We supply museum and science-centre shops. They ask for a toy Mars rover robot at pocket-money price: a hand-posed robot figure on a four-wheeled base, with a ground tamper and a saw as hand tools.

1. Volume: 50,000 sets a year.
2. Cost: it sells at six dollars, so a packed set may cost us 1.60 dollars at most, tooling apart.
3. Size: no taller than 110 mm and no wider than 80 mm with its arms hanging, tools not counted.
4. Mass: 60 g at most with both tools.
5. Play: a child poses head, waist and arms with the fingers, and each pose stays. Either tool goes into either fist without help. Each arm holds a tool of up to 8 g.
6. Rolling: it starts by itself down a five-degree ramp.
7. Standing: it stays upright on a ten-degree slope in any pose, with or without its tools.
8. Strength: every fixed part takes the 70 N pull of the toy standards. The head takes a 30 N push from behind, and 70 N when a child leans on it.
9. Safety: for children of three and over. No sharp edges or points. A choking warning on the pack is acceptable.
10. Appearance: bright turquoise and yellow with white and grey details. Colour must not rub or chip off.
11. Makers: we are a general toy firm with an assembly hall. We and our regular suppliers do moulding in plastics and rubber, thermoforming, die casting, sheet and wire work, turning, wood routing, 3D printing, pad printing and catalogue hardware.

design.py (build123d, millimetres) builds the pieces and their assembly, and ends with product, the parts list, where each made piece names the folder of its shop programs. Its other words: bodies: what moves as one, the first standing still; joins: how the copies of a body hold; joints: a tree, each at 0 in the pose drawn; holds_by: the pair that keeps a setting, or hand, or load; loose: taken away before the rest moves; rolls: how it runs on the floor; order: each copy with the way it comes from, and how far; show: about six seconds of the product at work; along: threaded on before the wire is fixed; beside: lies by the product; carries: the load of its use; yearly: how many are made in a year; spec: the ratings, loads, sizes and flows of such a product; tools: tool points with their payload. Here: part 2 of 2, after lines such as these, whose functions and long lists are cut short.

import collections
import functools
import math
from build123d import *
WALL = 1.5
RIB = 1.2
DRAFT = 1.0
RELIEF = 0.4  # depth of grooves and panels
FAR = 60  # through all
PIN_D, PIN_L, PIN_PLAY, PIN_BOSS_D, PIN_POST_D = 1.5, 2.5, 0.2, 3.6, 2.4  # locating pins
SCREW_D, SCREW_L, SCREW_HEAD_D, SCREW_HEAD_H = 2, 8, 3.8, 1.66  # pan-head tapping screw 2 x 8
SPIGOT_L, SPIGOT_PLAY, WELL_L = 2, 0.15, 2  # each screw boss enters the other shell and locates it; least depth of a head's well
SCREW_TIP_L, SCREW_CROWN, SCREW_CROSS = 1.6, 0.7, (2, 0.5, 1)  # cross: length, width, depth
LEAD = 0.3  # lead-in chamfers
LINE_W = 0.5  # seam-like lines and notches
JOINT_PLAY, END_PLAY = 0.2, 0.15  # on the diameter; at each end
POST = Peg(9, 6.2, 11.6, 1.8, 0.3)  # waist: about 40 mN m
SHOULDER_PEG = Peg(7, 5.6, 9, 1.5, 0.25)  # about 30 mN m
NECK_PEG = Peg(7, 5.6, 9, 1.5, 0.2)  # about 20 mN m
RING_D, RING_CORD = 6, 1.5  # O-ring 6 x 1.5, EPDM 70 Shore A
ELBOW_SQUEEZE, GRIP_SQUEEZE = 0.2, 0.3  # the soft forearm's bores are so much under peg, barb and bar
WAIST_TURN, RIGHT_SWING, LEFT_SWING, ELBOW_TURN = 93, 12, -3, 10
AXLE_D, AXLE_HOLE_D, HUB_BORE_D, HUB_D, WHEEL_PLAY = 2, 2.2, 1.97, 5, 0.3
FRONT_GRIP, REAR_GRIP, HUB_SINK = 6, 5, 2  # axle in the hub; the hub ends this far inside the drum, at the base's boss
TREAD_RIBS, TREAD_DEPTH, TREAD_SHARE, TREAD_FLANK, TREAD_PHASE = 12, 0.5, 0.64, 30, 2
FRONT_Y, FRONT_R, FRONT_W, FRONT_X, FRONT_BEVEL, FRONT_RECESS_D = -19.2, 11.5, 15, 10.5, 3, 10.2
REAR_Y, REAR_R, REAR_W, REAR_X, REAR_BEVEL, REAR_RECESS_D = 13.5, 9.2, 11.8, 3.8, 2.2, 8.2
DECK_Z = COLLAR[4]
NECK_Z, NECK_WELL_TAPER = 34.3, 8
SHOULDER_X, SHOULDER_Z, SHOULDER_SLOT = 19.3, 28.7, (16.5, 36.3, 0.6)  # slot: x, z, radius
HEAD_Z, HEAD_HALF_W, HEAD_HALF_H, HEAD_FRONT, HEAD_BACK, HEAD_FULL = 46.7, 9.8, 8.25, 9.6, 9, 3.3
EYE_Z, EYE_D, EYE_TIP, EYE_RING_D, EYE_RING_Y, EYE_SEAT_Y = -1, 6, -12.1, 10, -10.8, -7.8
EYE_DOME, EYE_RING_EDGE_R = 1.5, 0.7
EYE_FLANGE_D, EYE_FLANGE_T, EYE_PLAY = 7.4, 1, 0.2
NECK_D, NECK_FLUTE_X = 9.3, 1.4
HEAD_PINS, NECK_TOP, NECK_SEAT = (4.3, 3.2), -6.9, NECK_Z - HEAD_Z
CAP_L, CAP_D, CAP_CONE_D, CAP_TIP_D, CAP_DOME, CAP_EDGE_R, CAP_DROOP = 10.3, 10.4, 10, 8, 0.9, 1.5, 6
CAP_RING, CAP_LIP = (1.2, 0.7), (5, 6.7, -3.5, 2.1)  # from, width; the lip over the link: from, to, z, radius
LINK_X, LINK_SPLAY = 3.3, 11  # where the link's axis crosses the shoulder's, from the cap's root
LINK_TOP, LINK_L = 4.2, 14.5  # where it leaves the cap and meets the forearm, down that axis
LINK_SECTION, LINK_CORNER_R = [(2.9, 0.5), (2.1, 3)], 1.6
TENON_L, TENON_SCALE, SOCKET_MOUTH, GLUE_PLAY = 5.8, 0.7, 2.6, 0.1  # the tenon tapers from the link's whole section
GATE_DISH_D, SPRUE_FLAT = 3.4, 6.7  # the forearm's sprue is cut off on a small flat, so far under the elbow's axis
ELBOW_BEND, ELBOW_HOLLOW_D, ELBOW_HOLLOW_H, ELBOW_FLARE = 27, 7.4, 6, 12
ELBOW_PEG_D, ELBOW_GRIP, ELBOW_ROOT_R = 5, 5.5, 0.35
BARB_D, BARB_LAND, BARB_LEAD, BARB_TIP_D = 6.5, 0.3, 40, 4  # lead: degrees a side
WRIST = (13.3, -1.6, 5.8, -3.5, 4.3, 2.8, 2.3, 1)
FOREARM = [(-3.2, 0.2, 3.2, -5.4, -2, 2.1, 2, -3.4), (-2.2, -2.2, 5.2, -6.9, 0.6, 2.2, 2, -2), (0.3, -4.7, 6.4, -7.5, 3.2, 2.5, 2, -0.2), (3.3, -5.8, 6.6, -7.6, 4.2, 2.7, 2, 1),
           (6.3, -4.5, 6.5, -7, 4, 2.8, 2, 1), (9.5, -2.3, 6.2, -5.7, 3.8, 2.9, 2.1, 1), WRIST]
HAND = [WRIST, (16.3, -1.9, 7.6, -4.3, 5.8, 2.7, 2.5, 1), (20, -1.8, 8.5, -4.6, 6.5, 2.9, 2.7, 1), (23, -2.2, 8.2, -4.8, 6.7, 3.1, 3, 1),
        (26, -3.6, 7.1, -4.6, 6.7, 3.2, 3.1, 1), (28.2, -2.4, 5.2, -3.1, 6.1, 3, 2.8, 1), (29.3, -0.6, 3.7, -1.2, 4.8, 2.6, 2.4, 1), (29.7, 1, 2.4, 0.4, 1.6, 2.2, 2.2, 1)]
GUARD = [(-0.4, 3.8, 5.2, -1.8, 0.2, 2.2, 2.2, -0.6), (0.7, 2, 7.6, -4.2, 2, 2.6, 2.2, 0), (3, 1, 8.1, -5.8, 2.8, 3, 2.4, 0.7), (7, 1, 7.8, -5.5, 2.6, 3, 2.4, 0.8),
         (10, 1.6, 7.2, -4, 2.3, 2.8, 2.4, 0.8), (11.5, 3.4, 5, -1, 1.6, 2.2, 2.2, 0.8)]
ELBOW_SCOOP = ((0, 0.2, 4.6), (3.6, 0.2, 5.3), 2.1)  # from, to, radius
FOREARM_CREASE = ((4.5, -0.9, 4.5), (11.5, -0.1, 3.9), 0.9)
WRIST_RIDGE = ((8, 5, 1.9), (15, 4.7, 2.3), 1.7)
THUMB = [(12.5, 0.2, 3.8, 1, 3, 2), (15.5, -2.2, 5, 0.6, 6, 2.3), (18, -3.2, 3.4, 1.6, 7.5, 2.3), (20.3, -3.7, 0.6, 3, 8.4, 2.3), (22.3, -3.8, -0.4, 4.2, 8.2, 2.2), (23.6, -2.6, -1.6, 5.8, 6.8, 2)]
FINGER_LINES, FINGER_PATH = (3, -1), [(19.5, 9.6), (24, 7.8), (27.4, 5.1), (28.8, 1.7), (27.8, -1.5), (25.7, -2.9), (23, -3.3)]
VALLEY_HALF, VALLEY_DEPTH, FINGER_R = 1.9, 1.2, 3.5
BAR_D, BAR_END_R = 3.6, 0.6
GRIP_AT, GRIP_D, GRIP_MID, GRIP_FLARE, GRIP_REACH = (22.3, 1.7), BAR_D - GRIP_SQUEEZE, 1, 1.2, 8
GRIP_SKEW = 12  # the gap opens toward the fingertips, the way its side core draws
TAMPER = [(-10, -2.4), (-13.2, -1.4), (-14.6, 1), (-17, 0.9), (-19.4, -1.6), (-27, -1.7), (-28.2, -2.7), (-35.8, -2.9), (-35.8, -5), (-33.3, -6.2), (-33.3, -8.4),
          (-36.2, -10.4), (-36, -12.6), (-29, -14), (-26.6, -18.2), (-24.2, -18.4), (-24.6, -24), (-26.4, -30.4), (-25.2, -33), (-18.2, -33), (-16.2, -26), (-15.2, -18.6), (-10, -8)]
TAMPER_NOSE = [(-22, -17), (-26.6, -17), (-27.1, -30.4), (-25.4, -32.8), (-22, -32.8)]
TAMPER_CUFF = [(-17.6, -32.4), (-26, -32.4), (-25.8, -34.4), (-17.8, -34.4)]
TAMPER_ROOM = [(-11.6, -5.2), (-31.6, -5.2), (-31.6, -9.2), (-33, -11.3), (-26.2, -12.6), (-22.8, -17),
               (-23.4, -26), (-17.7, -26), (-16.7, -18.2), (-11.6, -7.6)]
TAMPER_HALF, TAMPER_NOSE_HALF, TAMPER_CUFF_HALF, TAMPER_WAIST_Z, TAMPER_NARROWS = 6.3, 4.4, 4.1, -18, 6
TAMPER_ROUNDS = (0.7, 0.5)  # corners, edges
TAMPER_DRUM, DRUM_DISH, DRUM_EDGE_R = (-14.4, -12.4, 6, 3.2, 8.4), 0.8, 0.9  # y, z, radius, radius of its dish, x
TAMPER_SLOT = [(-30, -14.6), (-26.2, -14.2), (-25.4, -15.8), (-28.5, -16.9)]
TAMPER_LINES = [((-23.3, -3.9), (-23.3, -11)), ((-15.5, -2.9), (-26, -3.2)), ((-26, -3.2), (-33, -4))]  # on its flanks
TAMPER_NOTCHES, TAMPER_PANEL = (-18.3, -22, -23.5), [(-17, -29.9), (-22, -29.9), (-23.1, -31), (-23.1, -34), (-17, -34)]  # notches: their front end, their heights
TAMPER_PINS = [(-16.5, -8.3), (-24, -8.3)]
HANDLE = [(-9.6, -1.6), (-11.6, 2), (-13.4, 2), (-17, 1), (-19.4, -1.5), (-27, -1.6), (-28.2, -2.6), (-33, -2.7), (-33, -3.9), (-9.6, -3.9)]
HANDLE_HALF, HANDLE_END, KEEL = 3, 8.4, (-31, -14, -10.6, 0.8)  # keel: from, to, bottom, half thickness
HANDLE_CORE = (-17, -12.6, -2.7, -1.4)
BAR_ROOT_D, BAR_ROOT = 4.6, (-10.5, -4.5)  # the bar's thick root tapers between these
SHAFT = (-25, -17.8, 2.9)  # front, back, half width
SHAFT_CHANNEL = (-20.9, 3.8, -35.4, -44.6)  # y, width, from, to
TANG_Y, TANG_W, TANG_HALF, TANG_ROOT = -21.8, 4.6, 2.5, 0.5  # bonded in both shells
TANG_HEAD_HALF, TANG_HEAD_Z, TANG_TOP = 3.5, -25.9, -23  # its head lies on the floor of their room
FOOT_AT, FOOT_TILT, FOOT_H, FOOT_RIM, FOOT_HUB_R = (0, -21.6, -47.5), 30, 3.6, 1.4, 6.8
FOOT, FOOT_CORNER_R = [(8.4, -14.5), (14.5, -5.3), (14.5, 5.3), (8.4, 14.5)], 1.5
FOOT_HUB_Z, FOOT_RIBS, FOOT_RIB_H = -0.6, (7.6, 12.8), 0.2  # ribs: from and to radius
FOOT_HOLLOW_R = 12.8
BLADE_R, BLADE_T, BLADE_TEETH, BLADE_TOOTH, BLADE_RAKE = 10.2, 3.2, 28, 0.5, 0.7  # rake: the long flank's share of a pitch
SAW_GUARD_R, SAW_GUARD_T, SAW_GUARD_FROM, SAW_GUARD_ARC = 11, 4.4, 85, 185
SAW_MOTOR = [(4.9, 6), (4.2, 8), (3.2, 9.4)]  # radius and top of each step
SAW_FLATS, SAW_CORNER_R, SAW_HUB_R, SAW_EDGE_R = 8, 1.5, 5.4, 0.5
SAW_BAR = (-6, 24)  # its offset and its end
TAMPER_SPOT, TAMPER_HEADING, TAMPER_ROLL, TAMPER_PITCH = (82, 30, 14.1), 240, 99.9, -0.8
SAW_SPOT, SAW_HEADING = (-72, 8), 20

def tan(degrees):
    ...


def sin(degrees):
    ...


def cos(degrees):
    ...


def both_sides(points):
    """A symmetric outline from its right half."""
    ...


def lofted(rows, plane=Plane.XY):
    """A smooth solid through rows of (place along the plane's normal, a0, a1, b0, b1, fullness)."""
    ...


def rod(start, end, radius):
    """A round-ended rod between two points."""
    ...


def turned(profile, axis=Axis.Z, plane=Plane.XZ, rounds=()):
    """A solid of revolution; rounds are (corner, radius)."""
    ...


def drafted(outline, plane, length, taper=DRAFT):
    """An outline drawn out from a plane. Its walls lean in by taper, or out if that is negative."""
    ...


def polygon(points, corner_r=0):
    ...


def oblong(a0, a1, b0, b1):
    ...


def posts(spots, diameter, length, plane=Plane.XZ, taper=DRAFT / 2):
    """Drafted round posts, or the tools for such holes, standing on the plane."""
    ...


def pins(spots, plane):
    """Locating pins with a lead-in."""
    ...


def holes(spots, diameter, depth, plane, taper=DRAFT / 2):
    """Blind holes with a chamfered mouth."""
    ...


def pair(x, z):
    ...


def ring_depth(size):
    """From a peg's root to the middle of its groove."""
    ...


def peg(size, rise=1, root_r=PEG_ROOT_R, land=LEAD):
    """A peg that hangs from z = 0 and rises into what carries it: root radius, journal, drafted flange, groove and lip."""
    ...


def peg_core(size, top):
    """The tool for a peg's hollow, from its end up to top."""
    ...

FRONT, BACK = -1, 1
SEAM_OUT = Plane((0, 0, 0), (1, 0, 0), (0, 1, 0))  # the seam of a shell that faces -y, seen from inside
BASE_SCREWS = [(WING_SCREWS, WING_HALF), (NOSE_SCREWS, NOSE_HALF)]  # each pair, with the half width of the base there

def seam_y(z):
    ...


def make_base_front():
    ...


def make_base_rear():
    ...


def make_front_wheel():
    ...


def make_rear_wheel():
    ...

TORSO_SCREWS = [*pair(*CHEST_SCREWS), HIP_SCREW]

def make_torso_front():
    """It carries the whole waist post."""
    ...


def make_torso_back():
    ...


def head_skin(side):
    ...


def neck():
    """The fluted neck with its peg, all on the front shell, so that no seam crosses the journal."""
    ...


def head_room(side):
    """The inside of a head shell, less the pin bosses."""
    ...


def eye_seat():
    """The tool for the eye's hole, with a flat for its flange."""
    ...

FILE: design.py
@functools.cache
def make_head_front():
    with BuildPart() as part:
        add(head_skin(FRONT))
        add(head_room(FRONT), mode=Mode.SUBTRACT)
        add(neck())
        add(Pos(0, 0, NECK_SEAT) * peg_core(NECK_PEG, NECK_TOP - WALL - NECK_SEAT), mode=Mode.SUBTRACT)
        add(eye_seat(), mode=Mode.SUBTRACT)
        add(holes(pair(*HEAD_PINS), PIN_D + PIN_PLAY, PIN_L + LEAD, Plane.XZ), mode=Mode.SUBTRACT)
    return part.part


@functools.cache
def make_head_back():
    with BuildPart() as part:
        add(head_skin(BACK))
        add(head_room(BACK), mode=Mode.SUBTRACT)
        with Locations((0, 0, NECK_TOP)):  # it is bonded round the neck
            Cylinder((NECK_D + GLUE_PLAY) / 2, 4 * WALL, rotation=(0, 0, 90), mode=Mode.SUBTRACT)
        add(pins(pair(HEAD_PINS[0], -HEAD_PINS[1]), SEAM_OUT))
    return part.part


@functools.cache
def make_eye():
    """A hollow dome with a flange, put in from inside the head."""
    r, flange, tip = EYE_D / 2, EYE_FLANGE_D / 2, EYE_SEAT_Y - EYE_TIP
    rim = (r - (tip - EYE_DOME) * tan(DRAFT), tip - EYE_DOME)
    with BuildPart() as part:
        with BuildSketch(Plane.XZ):
            with BuildLine():
                Polyline(rim, (r, 0), (flange, 0), (flange, -EYE_FLANGE_T), (r - RIB, -EYE_FLANGE_T), (r - WALL, rim[1] - RELIEF), (0, tip - WALL), (0, tip))
                TangentArc((0, tip), rim, tangent=(1, 0))
            make_face()
        revolve(axis=Axis.Z)
    return part.part


# ------------------------------------------------------------------ arms
LINK_PLACE = Pos(LINK_X, 0, 0) * Rot(0, -LINK_SPLAY, 0)  # in the cap
TENON_SHIFT = TENON_L * tan(LINK_SPLAY + DRAFT) - (1 - TENON_SCALE) * LINK_SECTION[0][0]
LEFT, RIGHT = 1, -1


def forearm_place(hand):
    """The forearm on the link's lower shoulder: x along the forearm, z out of its top."""
    return Rot(0, LINK_SPLAY, 0) * Rot(-hand * ELBOW_BEND, 0, 0) * Location(Plane((0, 0, 0), (0, 0, -1), (0, -hand, 0)))


def link_section(play=0):
    with BuildSketch() as section:
        (a, b), (c, d) = LINK_SECTION
        Polygon(*both_sides([(c + play, -d - play), (a + play, -b), (a + play, b), (c + play, d + play)]), align=None)
        fillet(section.vertices().filter_by(lambda v: abs(v.Y) > d - LEAD), LINK_CORNER_R + play)
    return section.sketch


def tenon(play=0, start=0):
    """The link's tapered end. Its inner side rises square to the shoulder's axis, with draft."""
    section = link_section(play)
    with BuildPart() as solid:
        loft([Pos(share * TENON_SHIFT, 0, share * TENON_L - LINK_TOP) * scale(section, 1 - share * (1 - TENON_SCALE), about=(0, 0, 0), mode=Mode.PRIVATE) for share in (start / TENON_L, 1)])
    return solid.part


def link_socket():
    """The tool for the cap's keyed taper socket. The tenon stops on its floor, round a dish for the link's gate mark."""
    r = GATE_DISH_D / 2
    with BuildPart() as tool:
        add(tenon(GLUE_PLAY / 2, -SOCKET_MOUTH))
        add(Pos(TENON_SHIFT, 0, TENON_L - LINK_TOP) * turned([(0, 0), (r, 0), (r - LEAD, END_PLAY), (0, END_PLAY)]))
    return LINK_PLACE * tool.part


@functools.cache
def make_shoulder_cap():
    """Along +x from its root; the peg points to -x and the link hangs toward -z."""
    r, cone, tip, (ring, ring_w), (start, end, low, lip) = CAP_D / 2, CAP_CONE_D / 2, CAP_TIP_D / 2, CAP_RING, CAP_LIP
    droop, cone_from, cone_to = Rot(0, CAP_DROOP, 0), ring + ring_w, CAP_L - CAP_DOME
    profile = [(-1, 0), (CAP_L, 0), (cone_to, tip), (cone_from, cone), (ring + ring_w / 2, cone - RELIEF), (ring, (r + cone) / 2), (-1, r)]
    with BuildPart() as part:
        add(droop * turned(profile, Axis.X, Plane.XZ, [(2, CAP_EDGE_R)]))
        split(bisect_by=Plane.YZ)
        add(rod((start, 0, low), (end, 0, low), lip))
        add(Rot(0, 90, 0) * peg(SHOULDER_PEG))
        add(Rot(0, 90, 0) * peg_core(SHOULDER_PEG, -LEAD), mode=Mode.SUBTRACT)
        add(droop * rod((CAP_L - 0.1, -r, 0), (CAP_L - 0.1, r, 0), LINE_W), mode=Mode.SUBTRACT)
        add(link_socket(), mode=Mode.SUBTRACT)
    return part.part


def barb(under=0, longer=0):
    """The outline of the elbow's barb, from its square shoulder down to the axis."""
    r, land = (BARB_D - under) / 2, -ELBOW_GRIP - BARB_LAND
    end = land - (BARB_D - BARB_TIP_D) / 2 / tan(BARB_LEAD)
    tip = (BARB_TIP_D - under) / 2
    return [(r, -ELBOW_GRIP), (r, land), (tip, end), *([(tip - longer * tan(DRAFT), end - longer)] if longer else []), (0, end - longer)]


@functools.cache
def make_arm_link():
    """Down -z from the shoulder's axis: a tenon for the cap, and a barbed peg that is pushed into the warm, soft forearm."""
    r, root = ELBOW_PEG_D / 2, ELBOW_PEG_D / 2 + ELBOW_ROOT_R + 0.02
    with BuildPart() as part:
        extrude(Pos(0, 0, -LINK_TOP) * link_section(), amount=LINK_TOP - LINK_L)
        add(tenon())
        add(Pos(0, 0, -LINK_L) * turned([(0, 1), (root, 1), (root, 0), (r, 0), (r, -ELBOW_GRIP), *barb()], rounds=[(3, ELBOW_ROOT_R)]))
    return part.part


def finger_line(z):
    """The tool for the valley between two fingers."""
    half, depth = VALLEY_HALF, VALLEY_DEPTH
    with BuildPart() as tool:
        with BuildLine(Plane.XY.offset(z)) as path:
            Spline(FINGER_PATH)
        with BuildSketch(Plane(path.line @ 0, (0, 0, 1), path.line % 0)) as valley:
            with BuildLine():
                RadiusArc((0, 0), (half, -depth), -FINGER_R)
                Polyline((half, -depth), (half, -2 * depth), (-half, -2 * depth), (-half, -depth))
                RadiusArc((-half, -depth), (0, 0), -FINGER_R)
            make_face()
        sweep(valley.sketch, path.line)
    return tool.part


def grip():
    """The tool for the fist's bore: open between palm and fingertips, which squeeze the bar, and with a funnel behind the thumb."""
    r, top = GRIP_D / 2, max(row[4] for row in HAND)
    mouth = r + GRIP_REACH * tan(DRAFT)
    with BuildPart() as tool:
        with BuildSketch():
            with BuildLine():
                ThreePointArc((r, 0), (0, r), (-r, 0))
                Polyline((-r, 0), (-mouth, -GRIP_REACH), (mouth, -GRIP_REACH), (r, 0))
            make_face()
        extrude(amount=GRIP_REACH, both=True)
        add(Rot(0, 0, -90) * turned([(0, top - WALL - LEAD), (r - 0.2, top - WALL - LEAD), (r + GRIP_FLARE, top + RELIEF), (0, top + RELIEF)]))
    return Pos(*GRIP_AT) * Rot(0, 0, GRIP_SKEW) * tool.part


def elbow_socket():
    """The tool for the hollow in which the link turns, the closed bore that grips its peg, and the barb's pocket with a ledge all round."""
    r, hollow = (ELBOW_PEG_D - ELBOW_SQUEEZE) / 2, ELBOW_HOLLOW_D / 2
    mouth = [(0, ELBOW_HOLLOW_H), (hollow + ELBOW_HOLLOW_H * tan(ELBOW_FLARE), ELBOW_HOLLOW_H), (hollow, 0), (r + LINE_W, 0), (r, -LINE_W)]
    return forearm_place(LEFT).inverse() * turned([*mouth, (r, -ELBOW_GRIP), *barb(ELBOW_SQUEEZE, LEAD)])


@functools.cache
def make_left_forearm():
    """Solid, as soft limbs are. Along +x from the elbow, y outward, z out of its top."""
    with BuildPart() as part:
        add(lofted(FOREARM, Plane.YZ))
        add(lofted(HAND, Plane.YZ))
        add(lofted(GUARD, Plane.YZ))
        add(rod(*WRIST_RIDGE))
        for z in FINGER_LINES:
            add(finger_line(z), mode=Mode.SUBTRACT)
        add([rod(*ELBOW_SCOOP), rod(*FOREARM_CREASE)], mode=Mode.SUBTRACT)
        add(grip(), mode=Mode.SUBTRACT)
        add(lofted(THUMB, Plane.YZ))
        add(elbow_socket(), mode=Mode.SUBTRACT)
        split(bisect_by=Plane(Rot(0, 0, GRIP_SKEW) * Rot(0, ELBOW_BEND, 0)).offset(-SPRUE_FLAT))
    return part.part


@functools.cache
def make_right_forearm():
    with BuildPart() as part:
        add(mirror(make_left_forearm(), Plane.XZ, mode=Mode.PRIVATE))
    return part.part


# ------------------------------------------------------------------ tamper
def plate(points, start, end, corner_r=0, edge_r=0, taper=DRAFT):
    """An outline in y and z, drawn out along x from start to end with draft."""
    with BuildPart() as solid:
        add(drafted(polygon(points, corner_r), Plane.YZ.offset(start), end - start, taper))
        if edge_r:
            fillet(solid.faces().sort_by(Axis.X)[-1].edges(), edge_r)
    return solid.part


def tamper_flank(inset):
    """The plane at which the shell narrows toward the shaft."""
    return Plane((TAMPER_HALF - inset, 0, TAMPER_WAIST_Z), z_dir=(cos(TAMPER_NARROWS), 0, -sin(TAMPER_NARROWS)))


def tang_outline(top, play=0):
    """The shaft's tang from the side, flared at its root."""
    half, root = TANG_W / 2 + play, TAMPER_CUFF[2][1]
    side = [(half + TANG_ROOT, root - 1), (half + TANG_ROOT, root), (half, root + 2 * TANG_ROOT), (half, top)]
    return [(TANG_Y + y, z) for y, z in both_sides(side)]


def tamper_seats():
    """The tools for the seats of handle and shaft, and for the slot under the fins."""
    front, back, _, half = KEEL
    play = GLUE_PLAY
    floor = HANDLE[-1][1] - play
    return [plate(oblong(HANDLE[-2][0] - play, 0, floor, FAR / 8), HANDLE_HALF + play, -1, taper=-DRAFT),
            plate(oblong(front - play, back + play, floor - 3, floor + 1), half + play, -1, taper=-DRAFT),
            plate(tang_outline(TANG_HEAD_Z + 1, play / 2), TANG_HALF + play / 2, -1, taper=-DRAFT / 2),
            plate(oblong(TANG_Y - TANG_W / 2 - play, TANG_Y, TANG_HEAD_Z - play / 2, TANG_TOP), TANG_HEAD_HALF + play, -1, taper=-DRAFT / 2),
            plate(TAMPER_SLOT, TAMPER_NOSE_HALF, -1, taper=-DRAFT)]


def tamper_shell(boss_d):
    """What both shells share, on the +x side. The faces of its two bosses lie against the handle's keel."""
    y, z, r, recess, top = TAMPER_DRUM
    dish = top - DRUM_DISH
    with BuildPart() as shell:
        add(plate(TAMPER, 0, TAMPER_HALF, *TAMPER_ROUNDS))
        split(bisect_by=tamper_flank(0), keep=Keep.BOTTOM)
        with BuildPart(mode=Mode.SUBTRACT):  # a sunk panel above the cuff, and two notches in the back edge
            front, *heights = TAMPER_NOTCHES
            add(plate(TAMPER_PANEL, TAMPER_HALF + 1, 0, taper=DRAFT))
            add([plate(oblong(front, 0, h - LINE_W / 2, h + LINE_W / 2), TAMPER_HALF + 1, 0) for h in heights])
            split(bisect_by=tamper_flank(LEAD))
        for start, end in TAMPER_LINES:
            add(rod((TAMPER_HALF + LEAD, *start), (TAMPER_HALF + LEAD, *end), LINE_W), mode=Mode.SUBTRACT)
        add(plate(TAMPER_NOSE, 0, TAMPER_NOSE_HALF, *TAMPER_ROUNDS))
        add(plate(TAMPER_CUFF, 0, TAMPER_CUFF_HALF, *TAMPER_ROUNDS))
        add(Pos(0, y, z) * turned([(0, 0), (dish, 0), (dish, recess - LEAD), (top, recess), (top, r - top * tan(DRAFT)), (0, r)], Axis.X, Plane.XY, [(4, DRUM_EDGE_R)]))
        for s in (-1, 1):
            add(rod((top, y + s * recess, z), (top, y + s * (r - 1), z), LINE_W), mode=Mode.SUBTRACT)
        with BuildPart(mode=Mode.SUBTRACT):
            add(plate(TAMPER_ROOM, -1, TAMPER_HALF - RIB, TAMPER_ROUNDS[1]))
            split(bisect_by=tamper_flank(RIB), keep=Keep.BOTTOM)
            add(posts([(y, z)], 2 * (r - RIB), dish - RIB + 1, Plane.YZ.offset(-1), DRAFT))
            add(posts(TAMPER_PINS, boss_d, dish, Plane.YZ.offset(KEEL[3]), -DRAFT / 2), mode=Mode.SUBTRACT)
        add(tamper_seats(), mode=Mode.SUBTRACT)
    return shell.part


@functools.cache
def make_tamper_left():
    with BuildPart() as part:
        add(tamper_shell(PIN_BOSS_D))
        add(holes(TAMPER_PINS, PIN_D + PIN_PLAY, PIN_L, Plane.YZ.offset(KEEL[3])), mode=Mode.SUBTRACT)
    return part.part


@functools.cache
def make_tamper_right():
    r, face = PIN_D / 2, KEEL[3]
    tip = -face - PIN_L + 2 * LEAD
    with BuildPart() as part:
        add(tamper_shell(PIN_POST_D))
        for y, z in TAMPER_PINS:
            add(Pos(0, y, z) * turned([(face + LEAD, 0), (face + LEAD, r), (tip + LEAD, r - 0.03), (tip, r - LEAD), (tip, 0)], Axis.X, Plane.XY))
        mirror(about=Plane.YZ, mode=Mode.REPLACE)
    return part.part


def bar(start, end):
    """A tool's bar along y, with a rounded end."""
    return turned([(0, start), (BAR_D / 2, start), (BAR_D / 2, end), (0, end)], Axis.Y, Plane.XY, [(2, BAR_END_R)])


@functools.cache
def make_tamper_handle():
    front, back, bottom, half = KEEL
    root = HANDLE[1][0] - 0.5
    with BuildPart() as part:
        add(plate(HANDLE, 0, HANDLE_HALF))
        add(plate(oblong(front, back, bottom, HANDLE[-1][1] + 1), 0, half, TAMPER_ROUNDS[0]))
        # cored where the shells cover it
        add(plate(oblong(*HANDLE_CORE), HANDLE_HALF + 1, half, TAMPER_ROUNDS[1]), mode=Mode.SUBTRACT)
        mirror(about=Plane.YZ)
        add(Rot(0, 90, 0) * bar(root, HANDLE_END))
        add(Rot(0, 90, 0) * turned([(0, root), (BAR_D / 2, root), (BAR_ROOT_D / 2, BAR_ROOT[0]), (BAR_D / 2, BAR_ROOT[1]), (0, BAR_ROOT[1])], Axis.Y, Plane.XY))
        add(posts(TAMPER_PINS, PIN_D + PIN_PLAY, 4 * half, Plane.YZ.offset(-2 * half), 0), mode=Mode.SUBTRACT)
    return part.part


FOOT_PLACE = Pos(*FOOT_AT) * Rot(FOOT_TILT, 0, 0)
TANG_END = FOOT_PLACE.inverse() * Pos(0, TANG_Y, TANG_TOP)


def shaft():
    """The channelled shaft, with the headed tang that is bonded in the shells."""
    front, back, half = SHAFT
    y, width, start, end = SHAFT_CHANNEL
    top, head_top = TAMPER_CUFF[2][1], TANG_TOP + TANG_W
    with BuildPart() as solid:
        add(plate(oblong(front, back, FOOT_AT[2] - 2 * FOOT_H, top), 0, half, edge_r=TAMPER_ROUNDS[1]))
        add(plate(tang_outline(TANG_HEAD_Z + 1), 0, TANG_HALF, taper=DRAFT / 2))
        add(plate(oblong(TANG_Y - TANG_W / 2, TANG_Y + TANG_W / 2, TANG_HEAD_Z, head_top), 0, TANG_HEAD_HALF, taper=DRAFT / 2))
        add(plate(oblong(y - width / 2, y + width / 2, end, start), half + 1, KEEL[3], 1), mode=Mode.SUBTRACT)
        mirror(about=Plane.YZ)
    return solid.part


@functools.cache
def make_tamper_foot():
    """An eight-sided foot on z, with its shaft at a slant."""
    with BuildPart() as part:
        add(FOOT_PLACE.inverse() * shaft())
        split(bisect_by=Plane.XY.offset(-RIB / 2))
        split(bisect_by=Plane.XY.offset(TANG_END.position.Z), keep=Keep.BOTTOM)
        add(foot_plate())
    return part.part


FOOT_REACH = math.hypot(*FOOT[0])


def foot_height(r):
    """The top of the foot at a radius."""
    return FOOT_HUB_Z + (FOOT_RIM - FOOT_H - FOOT_HUB_Z) * (r - FOOT_HUB_R) / (FOOT_REACH - FOOT_HUB_R)


def foot_hollow():
    """The tool for the hollow under the foot."""
    r = FOOT_HOLLOW_R
    return turned([(0, -FOOT_H - 1), (r + RELIEF, -FOOT_H - 1), (r, foot_height(r) - RIB), (FOOT_HUB_R, FOOT_HUB_Z - RIB - 0.1), (0, -WALL)])


def foot_plate():
    """The foot, its hub's top at z = 0, with a rib toward each corner."""
    hub, reach, height = FOOT_HUB_Z, FOOT_REACH, foot_height
    with BuildPart() as solid:
        add(turned([(0, 0), (FOOT_HUB_R - LEAD, hub / 3), (FOOT_HUB_R, hub), (reach + 1, height(reach + 1)), (reach + 1, -FOOT_H), (0, -FOOT_H)]))
        for x, y in both_sides(FOOT):
            add(Rot(0, 0, math.degrees(math.atan2(y, x))) * rod(*((r, 0, height(r) + FOOT_RIB_H - LINE_W) for r in FOOT_RIBS), LINE_W))
        add(drafted(polygon(both_sides(FOOT), FOOT_CORNER_R), Plane.XY.offset(-FOOT_H), FOOT_H + 1, -3 * DRAFT), mode=Mode.INTERSECT)
        add(foot_hollow(), mode=Mode.SUBTRACT)
    return solid.part


# ------------------------------------------------------------------ saw
@functools.cache
def make_saw():
    """A blunt toothed blade on z, its guard toward -x, its motor on top and its bar along +y."""
    offset_x, end = SAW_BAR
    pitch = 360 / BLADE_TEETH
    teeth = [(r * cos(k * pitch + on), r * sin(k * pitch + on)) for k in range(BLADE_TEETH) for r, on in ((BLADE_R, 0), (BLADE_R - BLADE_TOOTH, BLADE_RAKE * pitch))]
    (r1, z1), (r2, z2), (r3, z3) = SAW_MOTOR
    half = SAW_GUARD_T / 2
    with BuildSketch() as motor:
        RegularPolygon(r1 + LEAD, SAW_FLATS, rotation=180 / SAW_FLATS)
        fillet(motor.vertices(), SAW_CORNER_R)
    with BuildPart() as part:
        with BuildSketch():
            Polygon(*teeth, align=None)
        extrude(amount=BLADE_T / 2, both=True)
        with BuildPart():
            with BuildSketch(Plane.XZ.rotated((0, 0, SAW_GUARD_FROM))) as section:
                Polygon((r1 - 1, -half), (SAW_GUARD_R, -half), (SAW_GUARD_R, half), (r1 - 1, half), align=None)
                fillet(section.vertices().group_by(Axis.X)[-1], SAW_EDGE_R)
            revolve(axis=Axis.Z, revolution_arc=SAW_GUARD_ARC)
        add(turned([(0, -half), (SAW_HUB_R, -half), (SAW_HUB_R + 0.2, 0), (SAW_HUB_R, half + LEAD), (0, half + LEAD)]))
        add(drafted(motor.sketch, Plane.XY, z1))
        add(turned([(0, z1 - 1), (r2, z1 - 1), (r2 - 0.1, z2), (r3, z2), (r3 - 0.2, z3 - RELIEF), (0, z3)], rounds=[(2, SAW_EDGE_R), (4, SAW_EDGE_R)]))
        for s in (-1, 1):
            add(rod((s * r3, 0, z2), (s * (r3 - 0.2), 0, z3 - 0.6), LINE_W))
        add(Pos(offset_x, 0, 0) * Rot(0, 90, 0) * bar(BLADE_R / 2, end))
        # the motor is cored from the back
        add(turned([(0, -half - 1), (r1 - WALL, -half - 1), (r1 - WALL - 0.2, z1 - WALL), (r2 - WALL - 0.2, z2 - 1), (0, z3 - WALL - 0.2)]), mode=Mode.SUBTRACT)
    return part.part


# ------------------------------------------------------------------ axles, rings and screws
def axle(wheel_x, grip):
    """Hard-drawn plated wire. Like a thread, the knurl that the hubs grip is left plain."""
    with BuildPart() as part:
        Cylinder(AXLE_D / 2, 2 * (wheel_x + HUB_SINK + grip))
        chamfer(part.edges().filter_by(GeomType.CIRCLE), LEAD)
    return part.part


def make_front_axle():
    return axle(FRONT_X, FRONT_GRIP)


def make_rear_axle():
    return axle(REAR_X, REAR_GRIP)


def make_friction_ring():
    with BuildPart() as part:
        Torus((RING_D + RING_CORD) / 2, RING_CORD / 2)
    return part.part


def make_screw():
    r, head, (length, width, depth) = SCREW_D / 2, SCREW_HEAD_D / 2, SCREW_CROSS
    with BuildPart() as part:
        add(turned([(0, -SCREW_L), (0.2, -SCREW_L), (r, SCREW_TIP_L - SCREW_L), (r, 0), (head, 0), (head, SCREW_HEAD_H - SCREW_CROWN), (head - SCREW_CROWN, SCREW_HEAD_H), (0, SCREW_HEAD_H)]))
        with BuildSketch(Plane.XY.offset(SCREW_HEAD_H)):
            Rectangle(length, width)
            Rectangle(width, length)
        extrude(amount=-depth, mode=Mode.SUBTRACT)
    return part.part


# ------------------------------------------------------------------ the pose
TORSO = Pos(0, 0, DECK_Z) * Rot(0, 0, WAIST_TURN)
HEAD = TORSO * Pos(0, 0, HEAD_Z)
ABOUT_TURN = Rot(0, 0, 180)
CAP = {hand: TORSO * Rot(0, 0, 90 - 90 * hand) * Pos(SHOULDER_X + END_PLAY, 0, SHOULDER_Z) * Rot(-hand * swing, 0, 0) for hand, swing in ((LEFT, LEFT_SWING), (RIGHT, RIGHT_SWING))}
LINK = {hand: CAP[hand] * LINK_PLACE for hand in CAP}
ELBOW = {hand: LINK[hand] * Pos(0, 0, -LINK_L) for hand in CAP}
FIST = {hand: ELBOW[hand] * Rot(0, 0, hand * ELBOW_TURN) * forearm_place(hand) for hand in CAP}
PEGS = {"waist": (TORSO, POST), "neck": (TORSO * Pos(0, 0, NECK_Z), NECK_PEG),
        "left shoulder": (CAP[LEFT] * Rot(0, 90, 0), SHOULDER_PEG), "right shoulder": (CAP[RIGHT] * Rot(0, 90, 0), SHOULDER_PEG)}  # each peg's root
SCREWS = [*(Pos(x, seam_y(z), z) for spot, _ in BASE_SCREWS for x, z in pair(*spot)), *(TORSO * Pos(x, 0, z) for x, z in TORSO_SCREWS)]  # on the seams

TAMPER_PLACE = Pos(*TAMPER_SPOT) * Rot(0, 0, TAMPER_HEADING) * Rot(TAMPER_PITCH, TAMPER_ROLL, 0) * FOOT_PLACE.inverse()
SAW_PLACE = Pos(*SAW_SPOT, SAW_GUARD_T / 2) * Rot(0, 0, SAW_HEADING)

if __name__ == "__main__":
    assembly = Compound(children=[
        Location() * make_base_front(),  # Base front-1
        Location() * make_base_rear(),  # Base rear-1
        Pos(0, FRONT_Y, FRONT_R) * Rot(0, 90, 0) * make_front_axle(),  # Front axle-1
        Pos(0, REAR_Y, REAR_R) * Rot(0, 90, 0) * make_rear_axle(),  # Rear axle-1
        *[Pos(s * FRONT_X, FRONT_Y, FRONT_R) * Rot(TREAD_PHASE, 0, 0) * Rot(0, s * 90, 0) * make_front_wheel() for s in (LEFT, RIGHT)],  # Front wheel
        *[Pos(s * REAR_X, REAR_Y, REAR_R) * Rot(0, s * 90, 0) * make_rear_wheel() for s in (LEFT, RIGHT)],  # Rear wheel
        TORSO * make_torso_front(),  # Torso front-1
        TORSO * ABOUT_TURN * make_torso_back(),  # Torso back-1
        HEAD * make_head_front(),  # Head front-1
        HEAD * ABOUT_TURN * make_head_back(),  # Head back-1
        HEAD * Pos(0, EYE_SEAT_Y, EYE_Z) * Rot(90, 0, 0) * make_eye(),  # Eye-1
        *[CAP[hand] * make_shoulder_cap() for hand in (LEFT, RIGHT)],  # Shoulder cap
        *[LINK[hand] * make_arm_link() for hand in (LEFT, RIGHT)],  # Arm link
        FIST[LEFT] * make_left_forearm(),  # Left forearm-1
        FIST[RIGHT] * make_right_forearm(),  # Right forearm-1
        *[place * Pos(0, 0, -ring_depth(size)) * make_friction_ring() for place, size in PEGS.values()],  # Friction ring
        *[place * Pos(0, SPIGOT_L + WALL, 0) * Rot(-90, 0, 0) * make_screw() for place in SCREWS],  # Screw
        TAMPER_PLACE * make_tamper_left(),  # Tamper left shell-1
        TAMPER_PLACE * make_tamper_right(),  # Tamper right shell-1
        TAMPER_PLACE * make_tamper_handle(),  # Tamper handle-1
        TAMPER_PLACE * FOOT_PLACE * make_tamper_foot(),  # Tamper foot-1
        SAW_PLACE * make_saw(),  # Saw-1
    ])


def point(place, x=0, y=0, z=0):
    return list((place * Pos(x, y, z)).position)


def way(place, x=0, y=0, z=0):
    return list((place * Pos(x, y, z)).position - place.position)


def moulded(folder, colour, material="ABS"):
    return {"folder": folder, "material": material, "finish": f"{colour} plastic"}


def ring_on(joint):
    """The step that rolls a joint's ring over the lip of its peg."""
    return {"put": [RINGS[joint]], "from": way(PEGS[joint][0], z=-1), "travel": 6}


TURQUOISE, YELLOW, WHITE, GREY = "#1ba0cc", "#fcd93c", "#dde5f2", "#8a8f94"
BEHIND = way(TORSO, y=1)
RUN = 70
ARMS = [("left", LEFT, 1), ("right", RIGHT, 2)]
RINGS = {joint: f"Friction ring-{n}" for n, joint in enumerate(PEGS, 1)}
BASE_SCREW_COPIES, TORSO_SCREW_COPIES = [f"Screw-{n}" for n in (1, 2, 3, 4)], [f"Screw-{n}" for n in (5, 6, 7)]

product = {
    "name": "Toy Mars rover robot with tamper and saw",
    "yearly": 50000,
    "pieces": {
        "Base front": moulded("base_front", YELLOW),
        "Base rear": moulded("base_rear", YELLOW),
        "Front axle": {"folder": "front_axle", "material": "steel C45", "finish": "zinc steel"},
        "Rear axle": {"folder": "rear_axle", "material": "steel C45", "finish": "zinc steel"},
        "Front wheel": moulded("front_wheel", TURQUOISE),
        "Rear wheel": moulded("rear_wheel", TURQUOISE),
        "Torso front": moulded("torso_front", TURQUOISE),
        "Torso back": moulded("torso_back", TURQUOISE),
        "Head front": moulded("head_front", TURQUOISE),
        "Head back": moulded("head_back", TURQUOISE),
        "Eye": moulded("eye", YELLOW),
        "Shoulder cap": moulded("shoulder_cap", TURQUOISE),
        "Arm link": moulded("arm_link", WHITE),
        "Left forearm": moulded("left_forearm", TURQUOISE, "TPU"),
        "Right forearm": moulded("right_forearm", TURQUOISE, "TPU"),
        "Screw": {"bought": "TAPPING 2x8"},
        "Friction ring": {"bought": "ORING 6x1.5", "material": "rubber EPDM"},
        "Tamper left shell": moulded("tamper_left", YELLOW),
        "Tamper right shell": moulded("tamper_right", YELLOW),
        "Tamper handle": moulded("tamper_handle", GREY, "TPU"),
        "Tamper foot": moulded("tamper_foot", GREY),
        "Saw": moulded("saw", YELLOW, "TPU"),
    },
    "bodies": {
        "base": ["Base front-1", "Base rear-1", *BASE_SCREW_COPIES],
        "front wheels": ["Front axle-1", "Front wheel-1", "Front wheel-2"],
        "rear wheels": ["Rear axle-1", "Rear wheel-1", "Rear wheel-2"],
        "torso": ["Torso front-1", "Torso back-1", *TORSO_SCREW_COPIES, RINGS["waist"]],
        "head": ["Head front-1", "Head back-1", "Eye-1", RINGS["neck"]],
        **{f"{name} arm": [f"Shoulder cap-{n}", f"Arm link-{n}", RINGS[f"{name} shoulder"]] for name, _, n in ARMS},
        **{f"{name} forearm": [f"{name.title()} forearm-1"] for name, _, _ in ARMS},
        "tamper": ["Tamper left shell-1", "Tamper right shell-1", "Tamper handle-1", "Tamper foot-1"],
        "saw": ["Saw-1"],
    },
    "joins": [
        *[[f"{end} axle-1", f"{end} wheel-{n}", "press"] for end in ("Front", "Rear") for n in (1, 2)],
        ["Head front-1", "Head back-1", "glue"],
        ["Eye-1", "Head front-1", "glue"],
        *[[f"Arm link-{n}", f"Shoulder cap-{n}", "glue"] for _, _, n in ARMS],
        *[[f"Arm link-{n}", f"{name.title()} forearm-1", "snap"] for name, _, n in ARMS],
        ["Tamper left shell-1", "Tamper right shell-1", "glue"],
        *[["Tamper foot-1", f"Tamper {name} shell-1", "glue"] for name, _, _ in ARMS],
    ],
    "joints": [
        {"name": "front wheels", "type": "hinge", "on": "base", "moves": "front wheels", "at": [0, FRONT_Y, FRONT_R], "axis": [1, 0, 0]},
        {"name": "rear wheels", "type": "hinge", "on": "base", "moves": "rear wheels", "at": [0, REAR_Y, REAR_R], "axis": [1, 0, 0]},
        {"name": "waist", "type": "hinge", "on": "base", "moves": "torso", "at": point(TORSO, z=-POST.grip / 2), "axis": [0, 0, 1],
         "holds_by": [RINGS["waist"], "Base front-1"]},
        {"name": "neck", "type": "hinge", "on": "torso", "moves": "head", "at": point(TORSO, z=NECK_Z - NECK_PEG.grip / 2), "axis": [0, 0, 1],
         "holds_by": [RINGS["neck"], "Torso front-1"]},
        *[{"name": f"{name} shoulder", "type": "hinge", "on": "torso", "moves": f"{name} arm", "at": point(CAP[hand], x=-SHOULDER_PEG.grip / 2), "axis": way(TORSO, x=-1),
           "holds_by": [RINGS[f"{name} shoulder"], "Torso front-1"]} for name, hand, _ in ARMS],
        *[{"name": f"{name} elbow", "type": "hinge", "on": f"{name} arm", "moves": f"{name} forearm", "at": point(ELBOW[hand], z=-ELBOW_GRIP / 2), "axis": way(ELBOW[hand], z=hand),
           "holds_by": [f"Arm link-{n}", f"{name.title()} forearm-1"]} for name, hand, n in ARMS],
        *[{"name": name, "type": "slide", "on": "base", "moves": name, "at": point(place), "axis": [0, 1, 0], "range": [0, RUN], "loose": True}
          for name, place in (("tamper", TAMPER_PLACE), ("saw", SAW_PLACE))],
    ],
    "rolls": {"along": [0, -1, 0], "wheels": [["front wheels", "Front wheel-1"], ["rear wheels", "Rear wheel-1"]]},
    "tools": [{"on": f"{name.title()} forearm-1", "at": point(FIST[hand], GRIP_AT[0], hand * GRIP_AT[1], GRIP_MID), "payload_kg": 0.008} for name, hand, _ in ARMS],
    "beside": ["Tamper left shell-1", "Tamper right shell-1", "Tamper foot-1", "Saw-1"],
    "order": [
        {"group": "head", "steps": [{"put": ["Head front-1"]}, {"put": ["Eye-1"], "from": BEHIND, "travel": 20}, {"put": ["Head back-1"], "from": BEHIND, "travel": 15}, ring_on("neck")]},
        *[{"group": f"{name} arm", "steps": [{"put": [f"Shoulder cap-{n}"]}, {"put": [f"Arm link-{n}"], "from": way(CAP[hand], z=-1), "travel": 15}, ring_on(f"{name} shoulder")]}
          for name, hand, n in ARMS],
        {"group": "upper body", "steps": [
            {"put": ["Torso front-1"]},
            *[{"put": [f"@{name}"], "from": BEHIND, "travel": 25} for name in ("head", "left arm", "right arm")],
            {"put": ["Torso back-1"], "from": BEHIND, "travel": 25},
            {"put": TORSO_SCREW_COPIES, "from": BEHIND, "travel": 25},
            ring_on("waist")]},
        {"put": ["Base front-1"]},
        {"put": ["@upper body"], "from": [0, 1, 0], "travel": 40},
        {"put": ["Base rear-1"], "from": [0, 1, 0], "travel": 50},
        {"put": BASE_SCREW_COPIES, "from": [0, 1, 0], "travel": 40},
        *[step for end in ("Front", "Rear") for step in ({"put": [f"{end} axle-1"], "from": [1, 0, 0], "travel": 45},
                                                         {"put": [f"{end} wheel-1"], "from": [1, 0, 0], "travel": 20}, {"put": [f"{end} wheel-2"], "from": [-1, 0, 0], "travel": 20})],
        *[{"put": [f"{name.title()} forearm-1"], "from": way(LINK[hand], z=-1), "travel": 12} for name, hand, _ in ARMS],
        {"group": "tamper", "steps": [
            {"put": ["Tamper right shell-1"]},
            *[{"put": [f"Tamper {name}-1"], "from": way(TAMPER_PLACE, x=1), "travel": 25} for name in ("handle", "foot", "left shell")]]},
        {"put": ["@tamper"], "from": [0, 0, 1], "travel": 30},
        {"put": ["Saw-1"], "from": [0, 0, 1], "travel": 30},
    ],
    "show": [
        {"move": {"waist": -WAIST_TURN, "left shoulder": 20}, "seconds": 0.8},
        {"move": {"roll": RUN, "tamper": RUN, "saw": RUN, "neck": 35}, "seconds": 1.1},
        {"move": {"left shoulder": 85, "right shoulder": 45, "right elbow": 35}, "seconds": 0.6},
        {"move": {"left shoulder": 25}, "seconds": 0.3},
        {"move": {"left shoulder": 85}, "seconds": 0.4},
        {"move": {"left shoulder": 25, "right shoulder": 185, "left elbow": -35, "neck": -35}, "seconds": 0.8},
        {"move": {"right shoulder": 30, "waist": -WAIST_TURN - 45, "right elbow": 0}, "seconds": 0.8},
        {"move": {"roll": 0, "tamper": 0, "saw": 0, "waist": 0, "neck": 0, "left shoulder": 0, "right shoulder": 0, "left elbow": 0}, "seconds": 1.3},
    ],
    # The loads are the 70 N pull that toy standards ask of fixed parts, and a child's push on the head.
    "spec": {"grams": 46, "size": [None, None, 100], "loads": [
        {"on": "Head front-1", "newtons": 70, "way": [0, 0, 1], "at": point(HEAD)},
        {"on": "Head front-1", "newtons": 30, "way": [0, -1, 0], "at": point(HEAD)},
        {"on": "Shoulder cap-1", "newtons": 70, "way": way(CAP[LEFT], x=1), "at": point(CAP[LEFT], x=CAP_L / 2)},
        {"on": "Arm link-1", "newtons": 70, "way": way(LINK[LEFT], z=-1), "at": point(ELBOW[LEFT])},
        {"on": "Left forearm-1", "newtons": 70, "way": way(LINK[LEFT], z=-1), "at": point(FIST[LEFT], WRIST[0])},
        {"on": "Tamper foot-1", "newtons": 70, "way": way(TAMPER_PLACE, z=-1), "at": point(TAMPER_PLACE * FOOT_PLACE)},
        {"on": "Front wheel-1", "newtons": 70, "way": [1, 0, 0], "at": [FRONT_X + FRONT_W / 2, FRONT_Y, FRONT_R]}]},
    "carries": [{"on": ["Head front-1", "Head back-1"], "newtons": 70}],  # a child leans on it to push it along
}
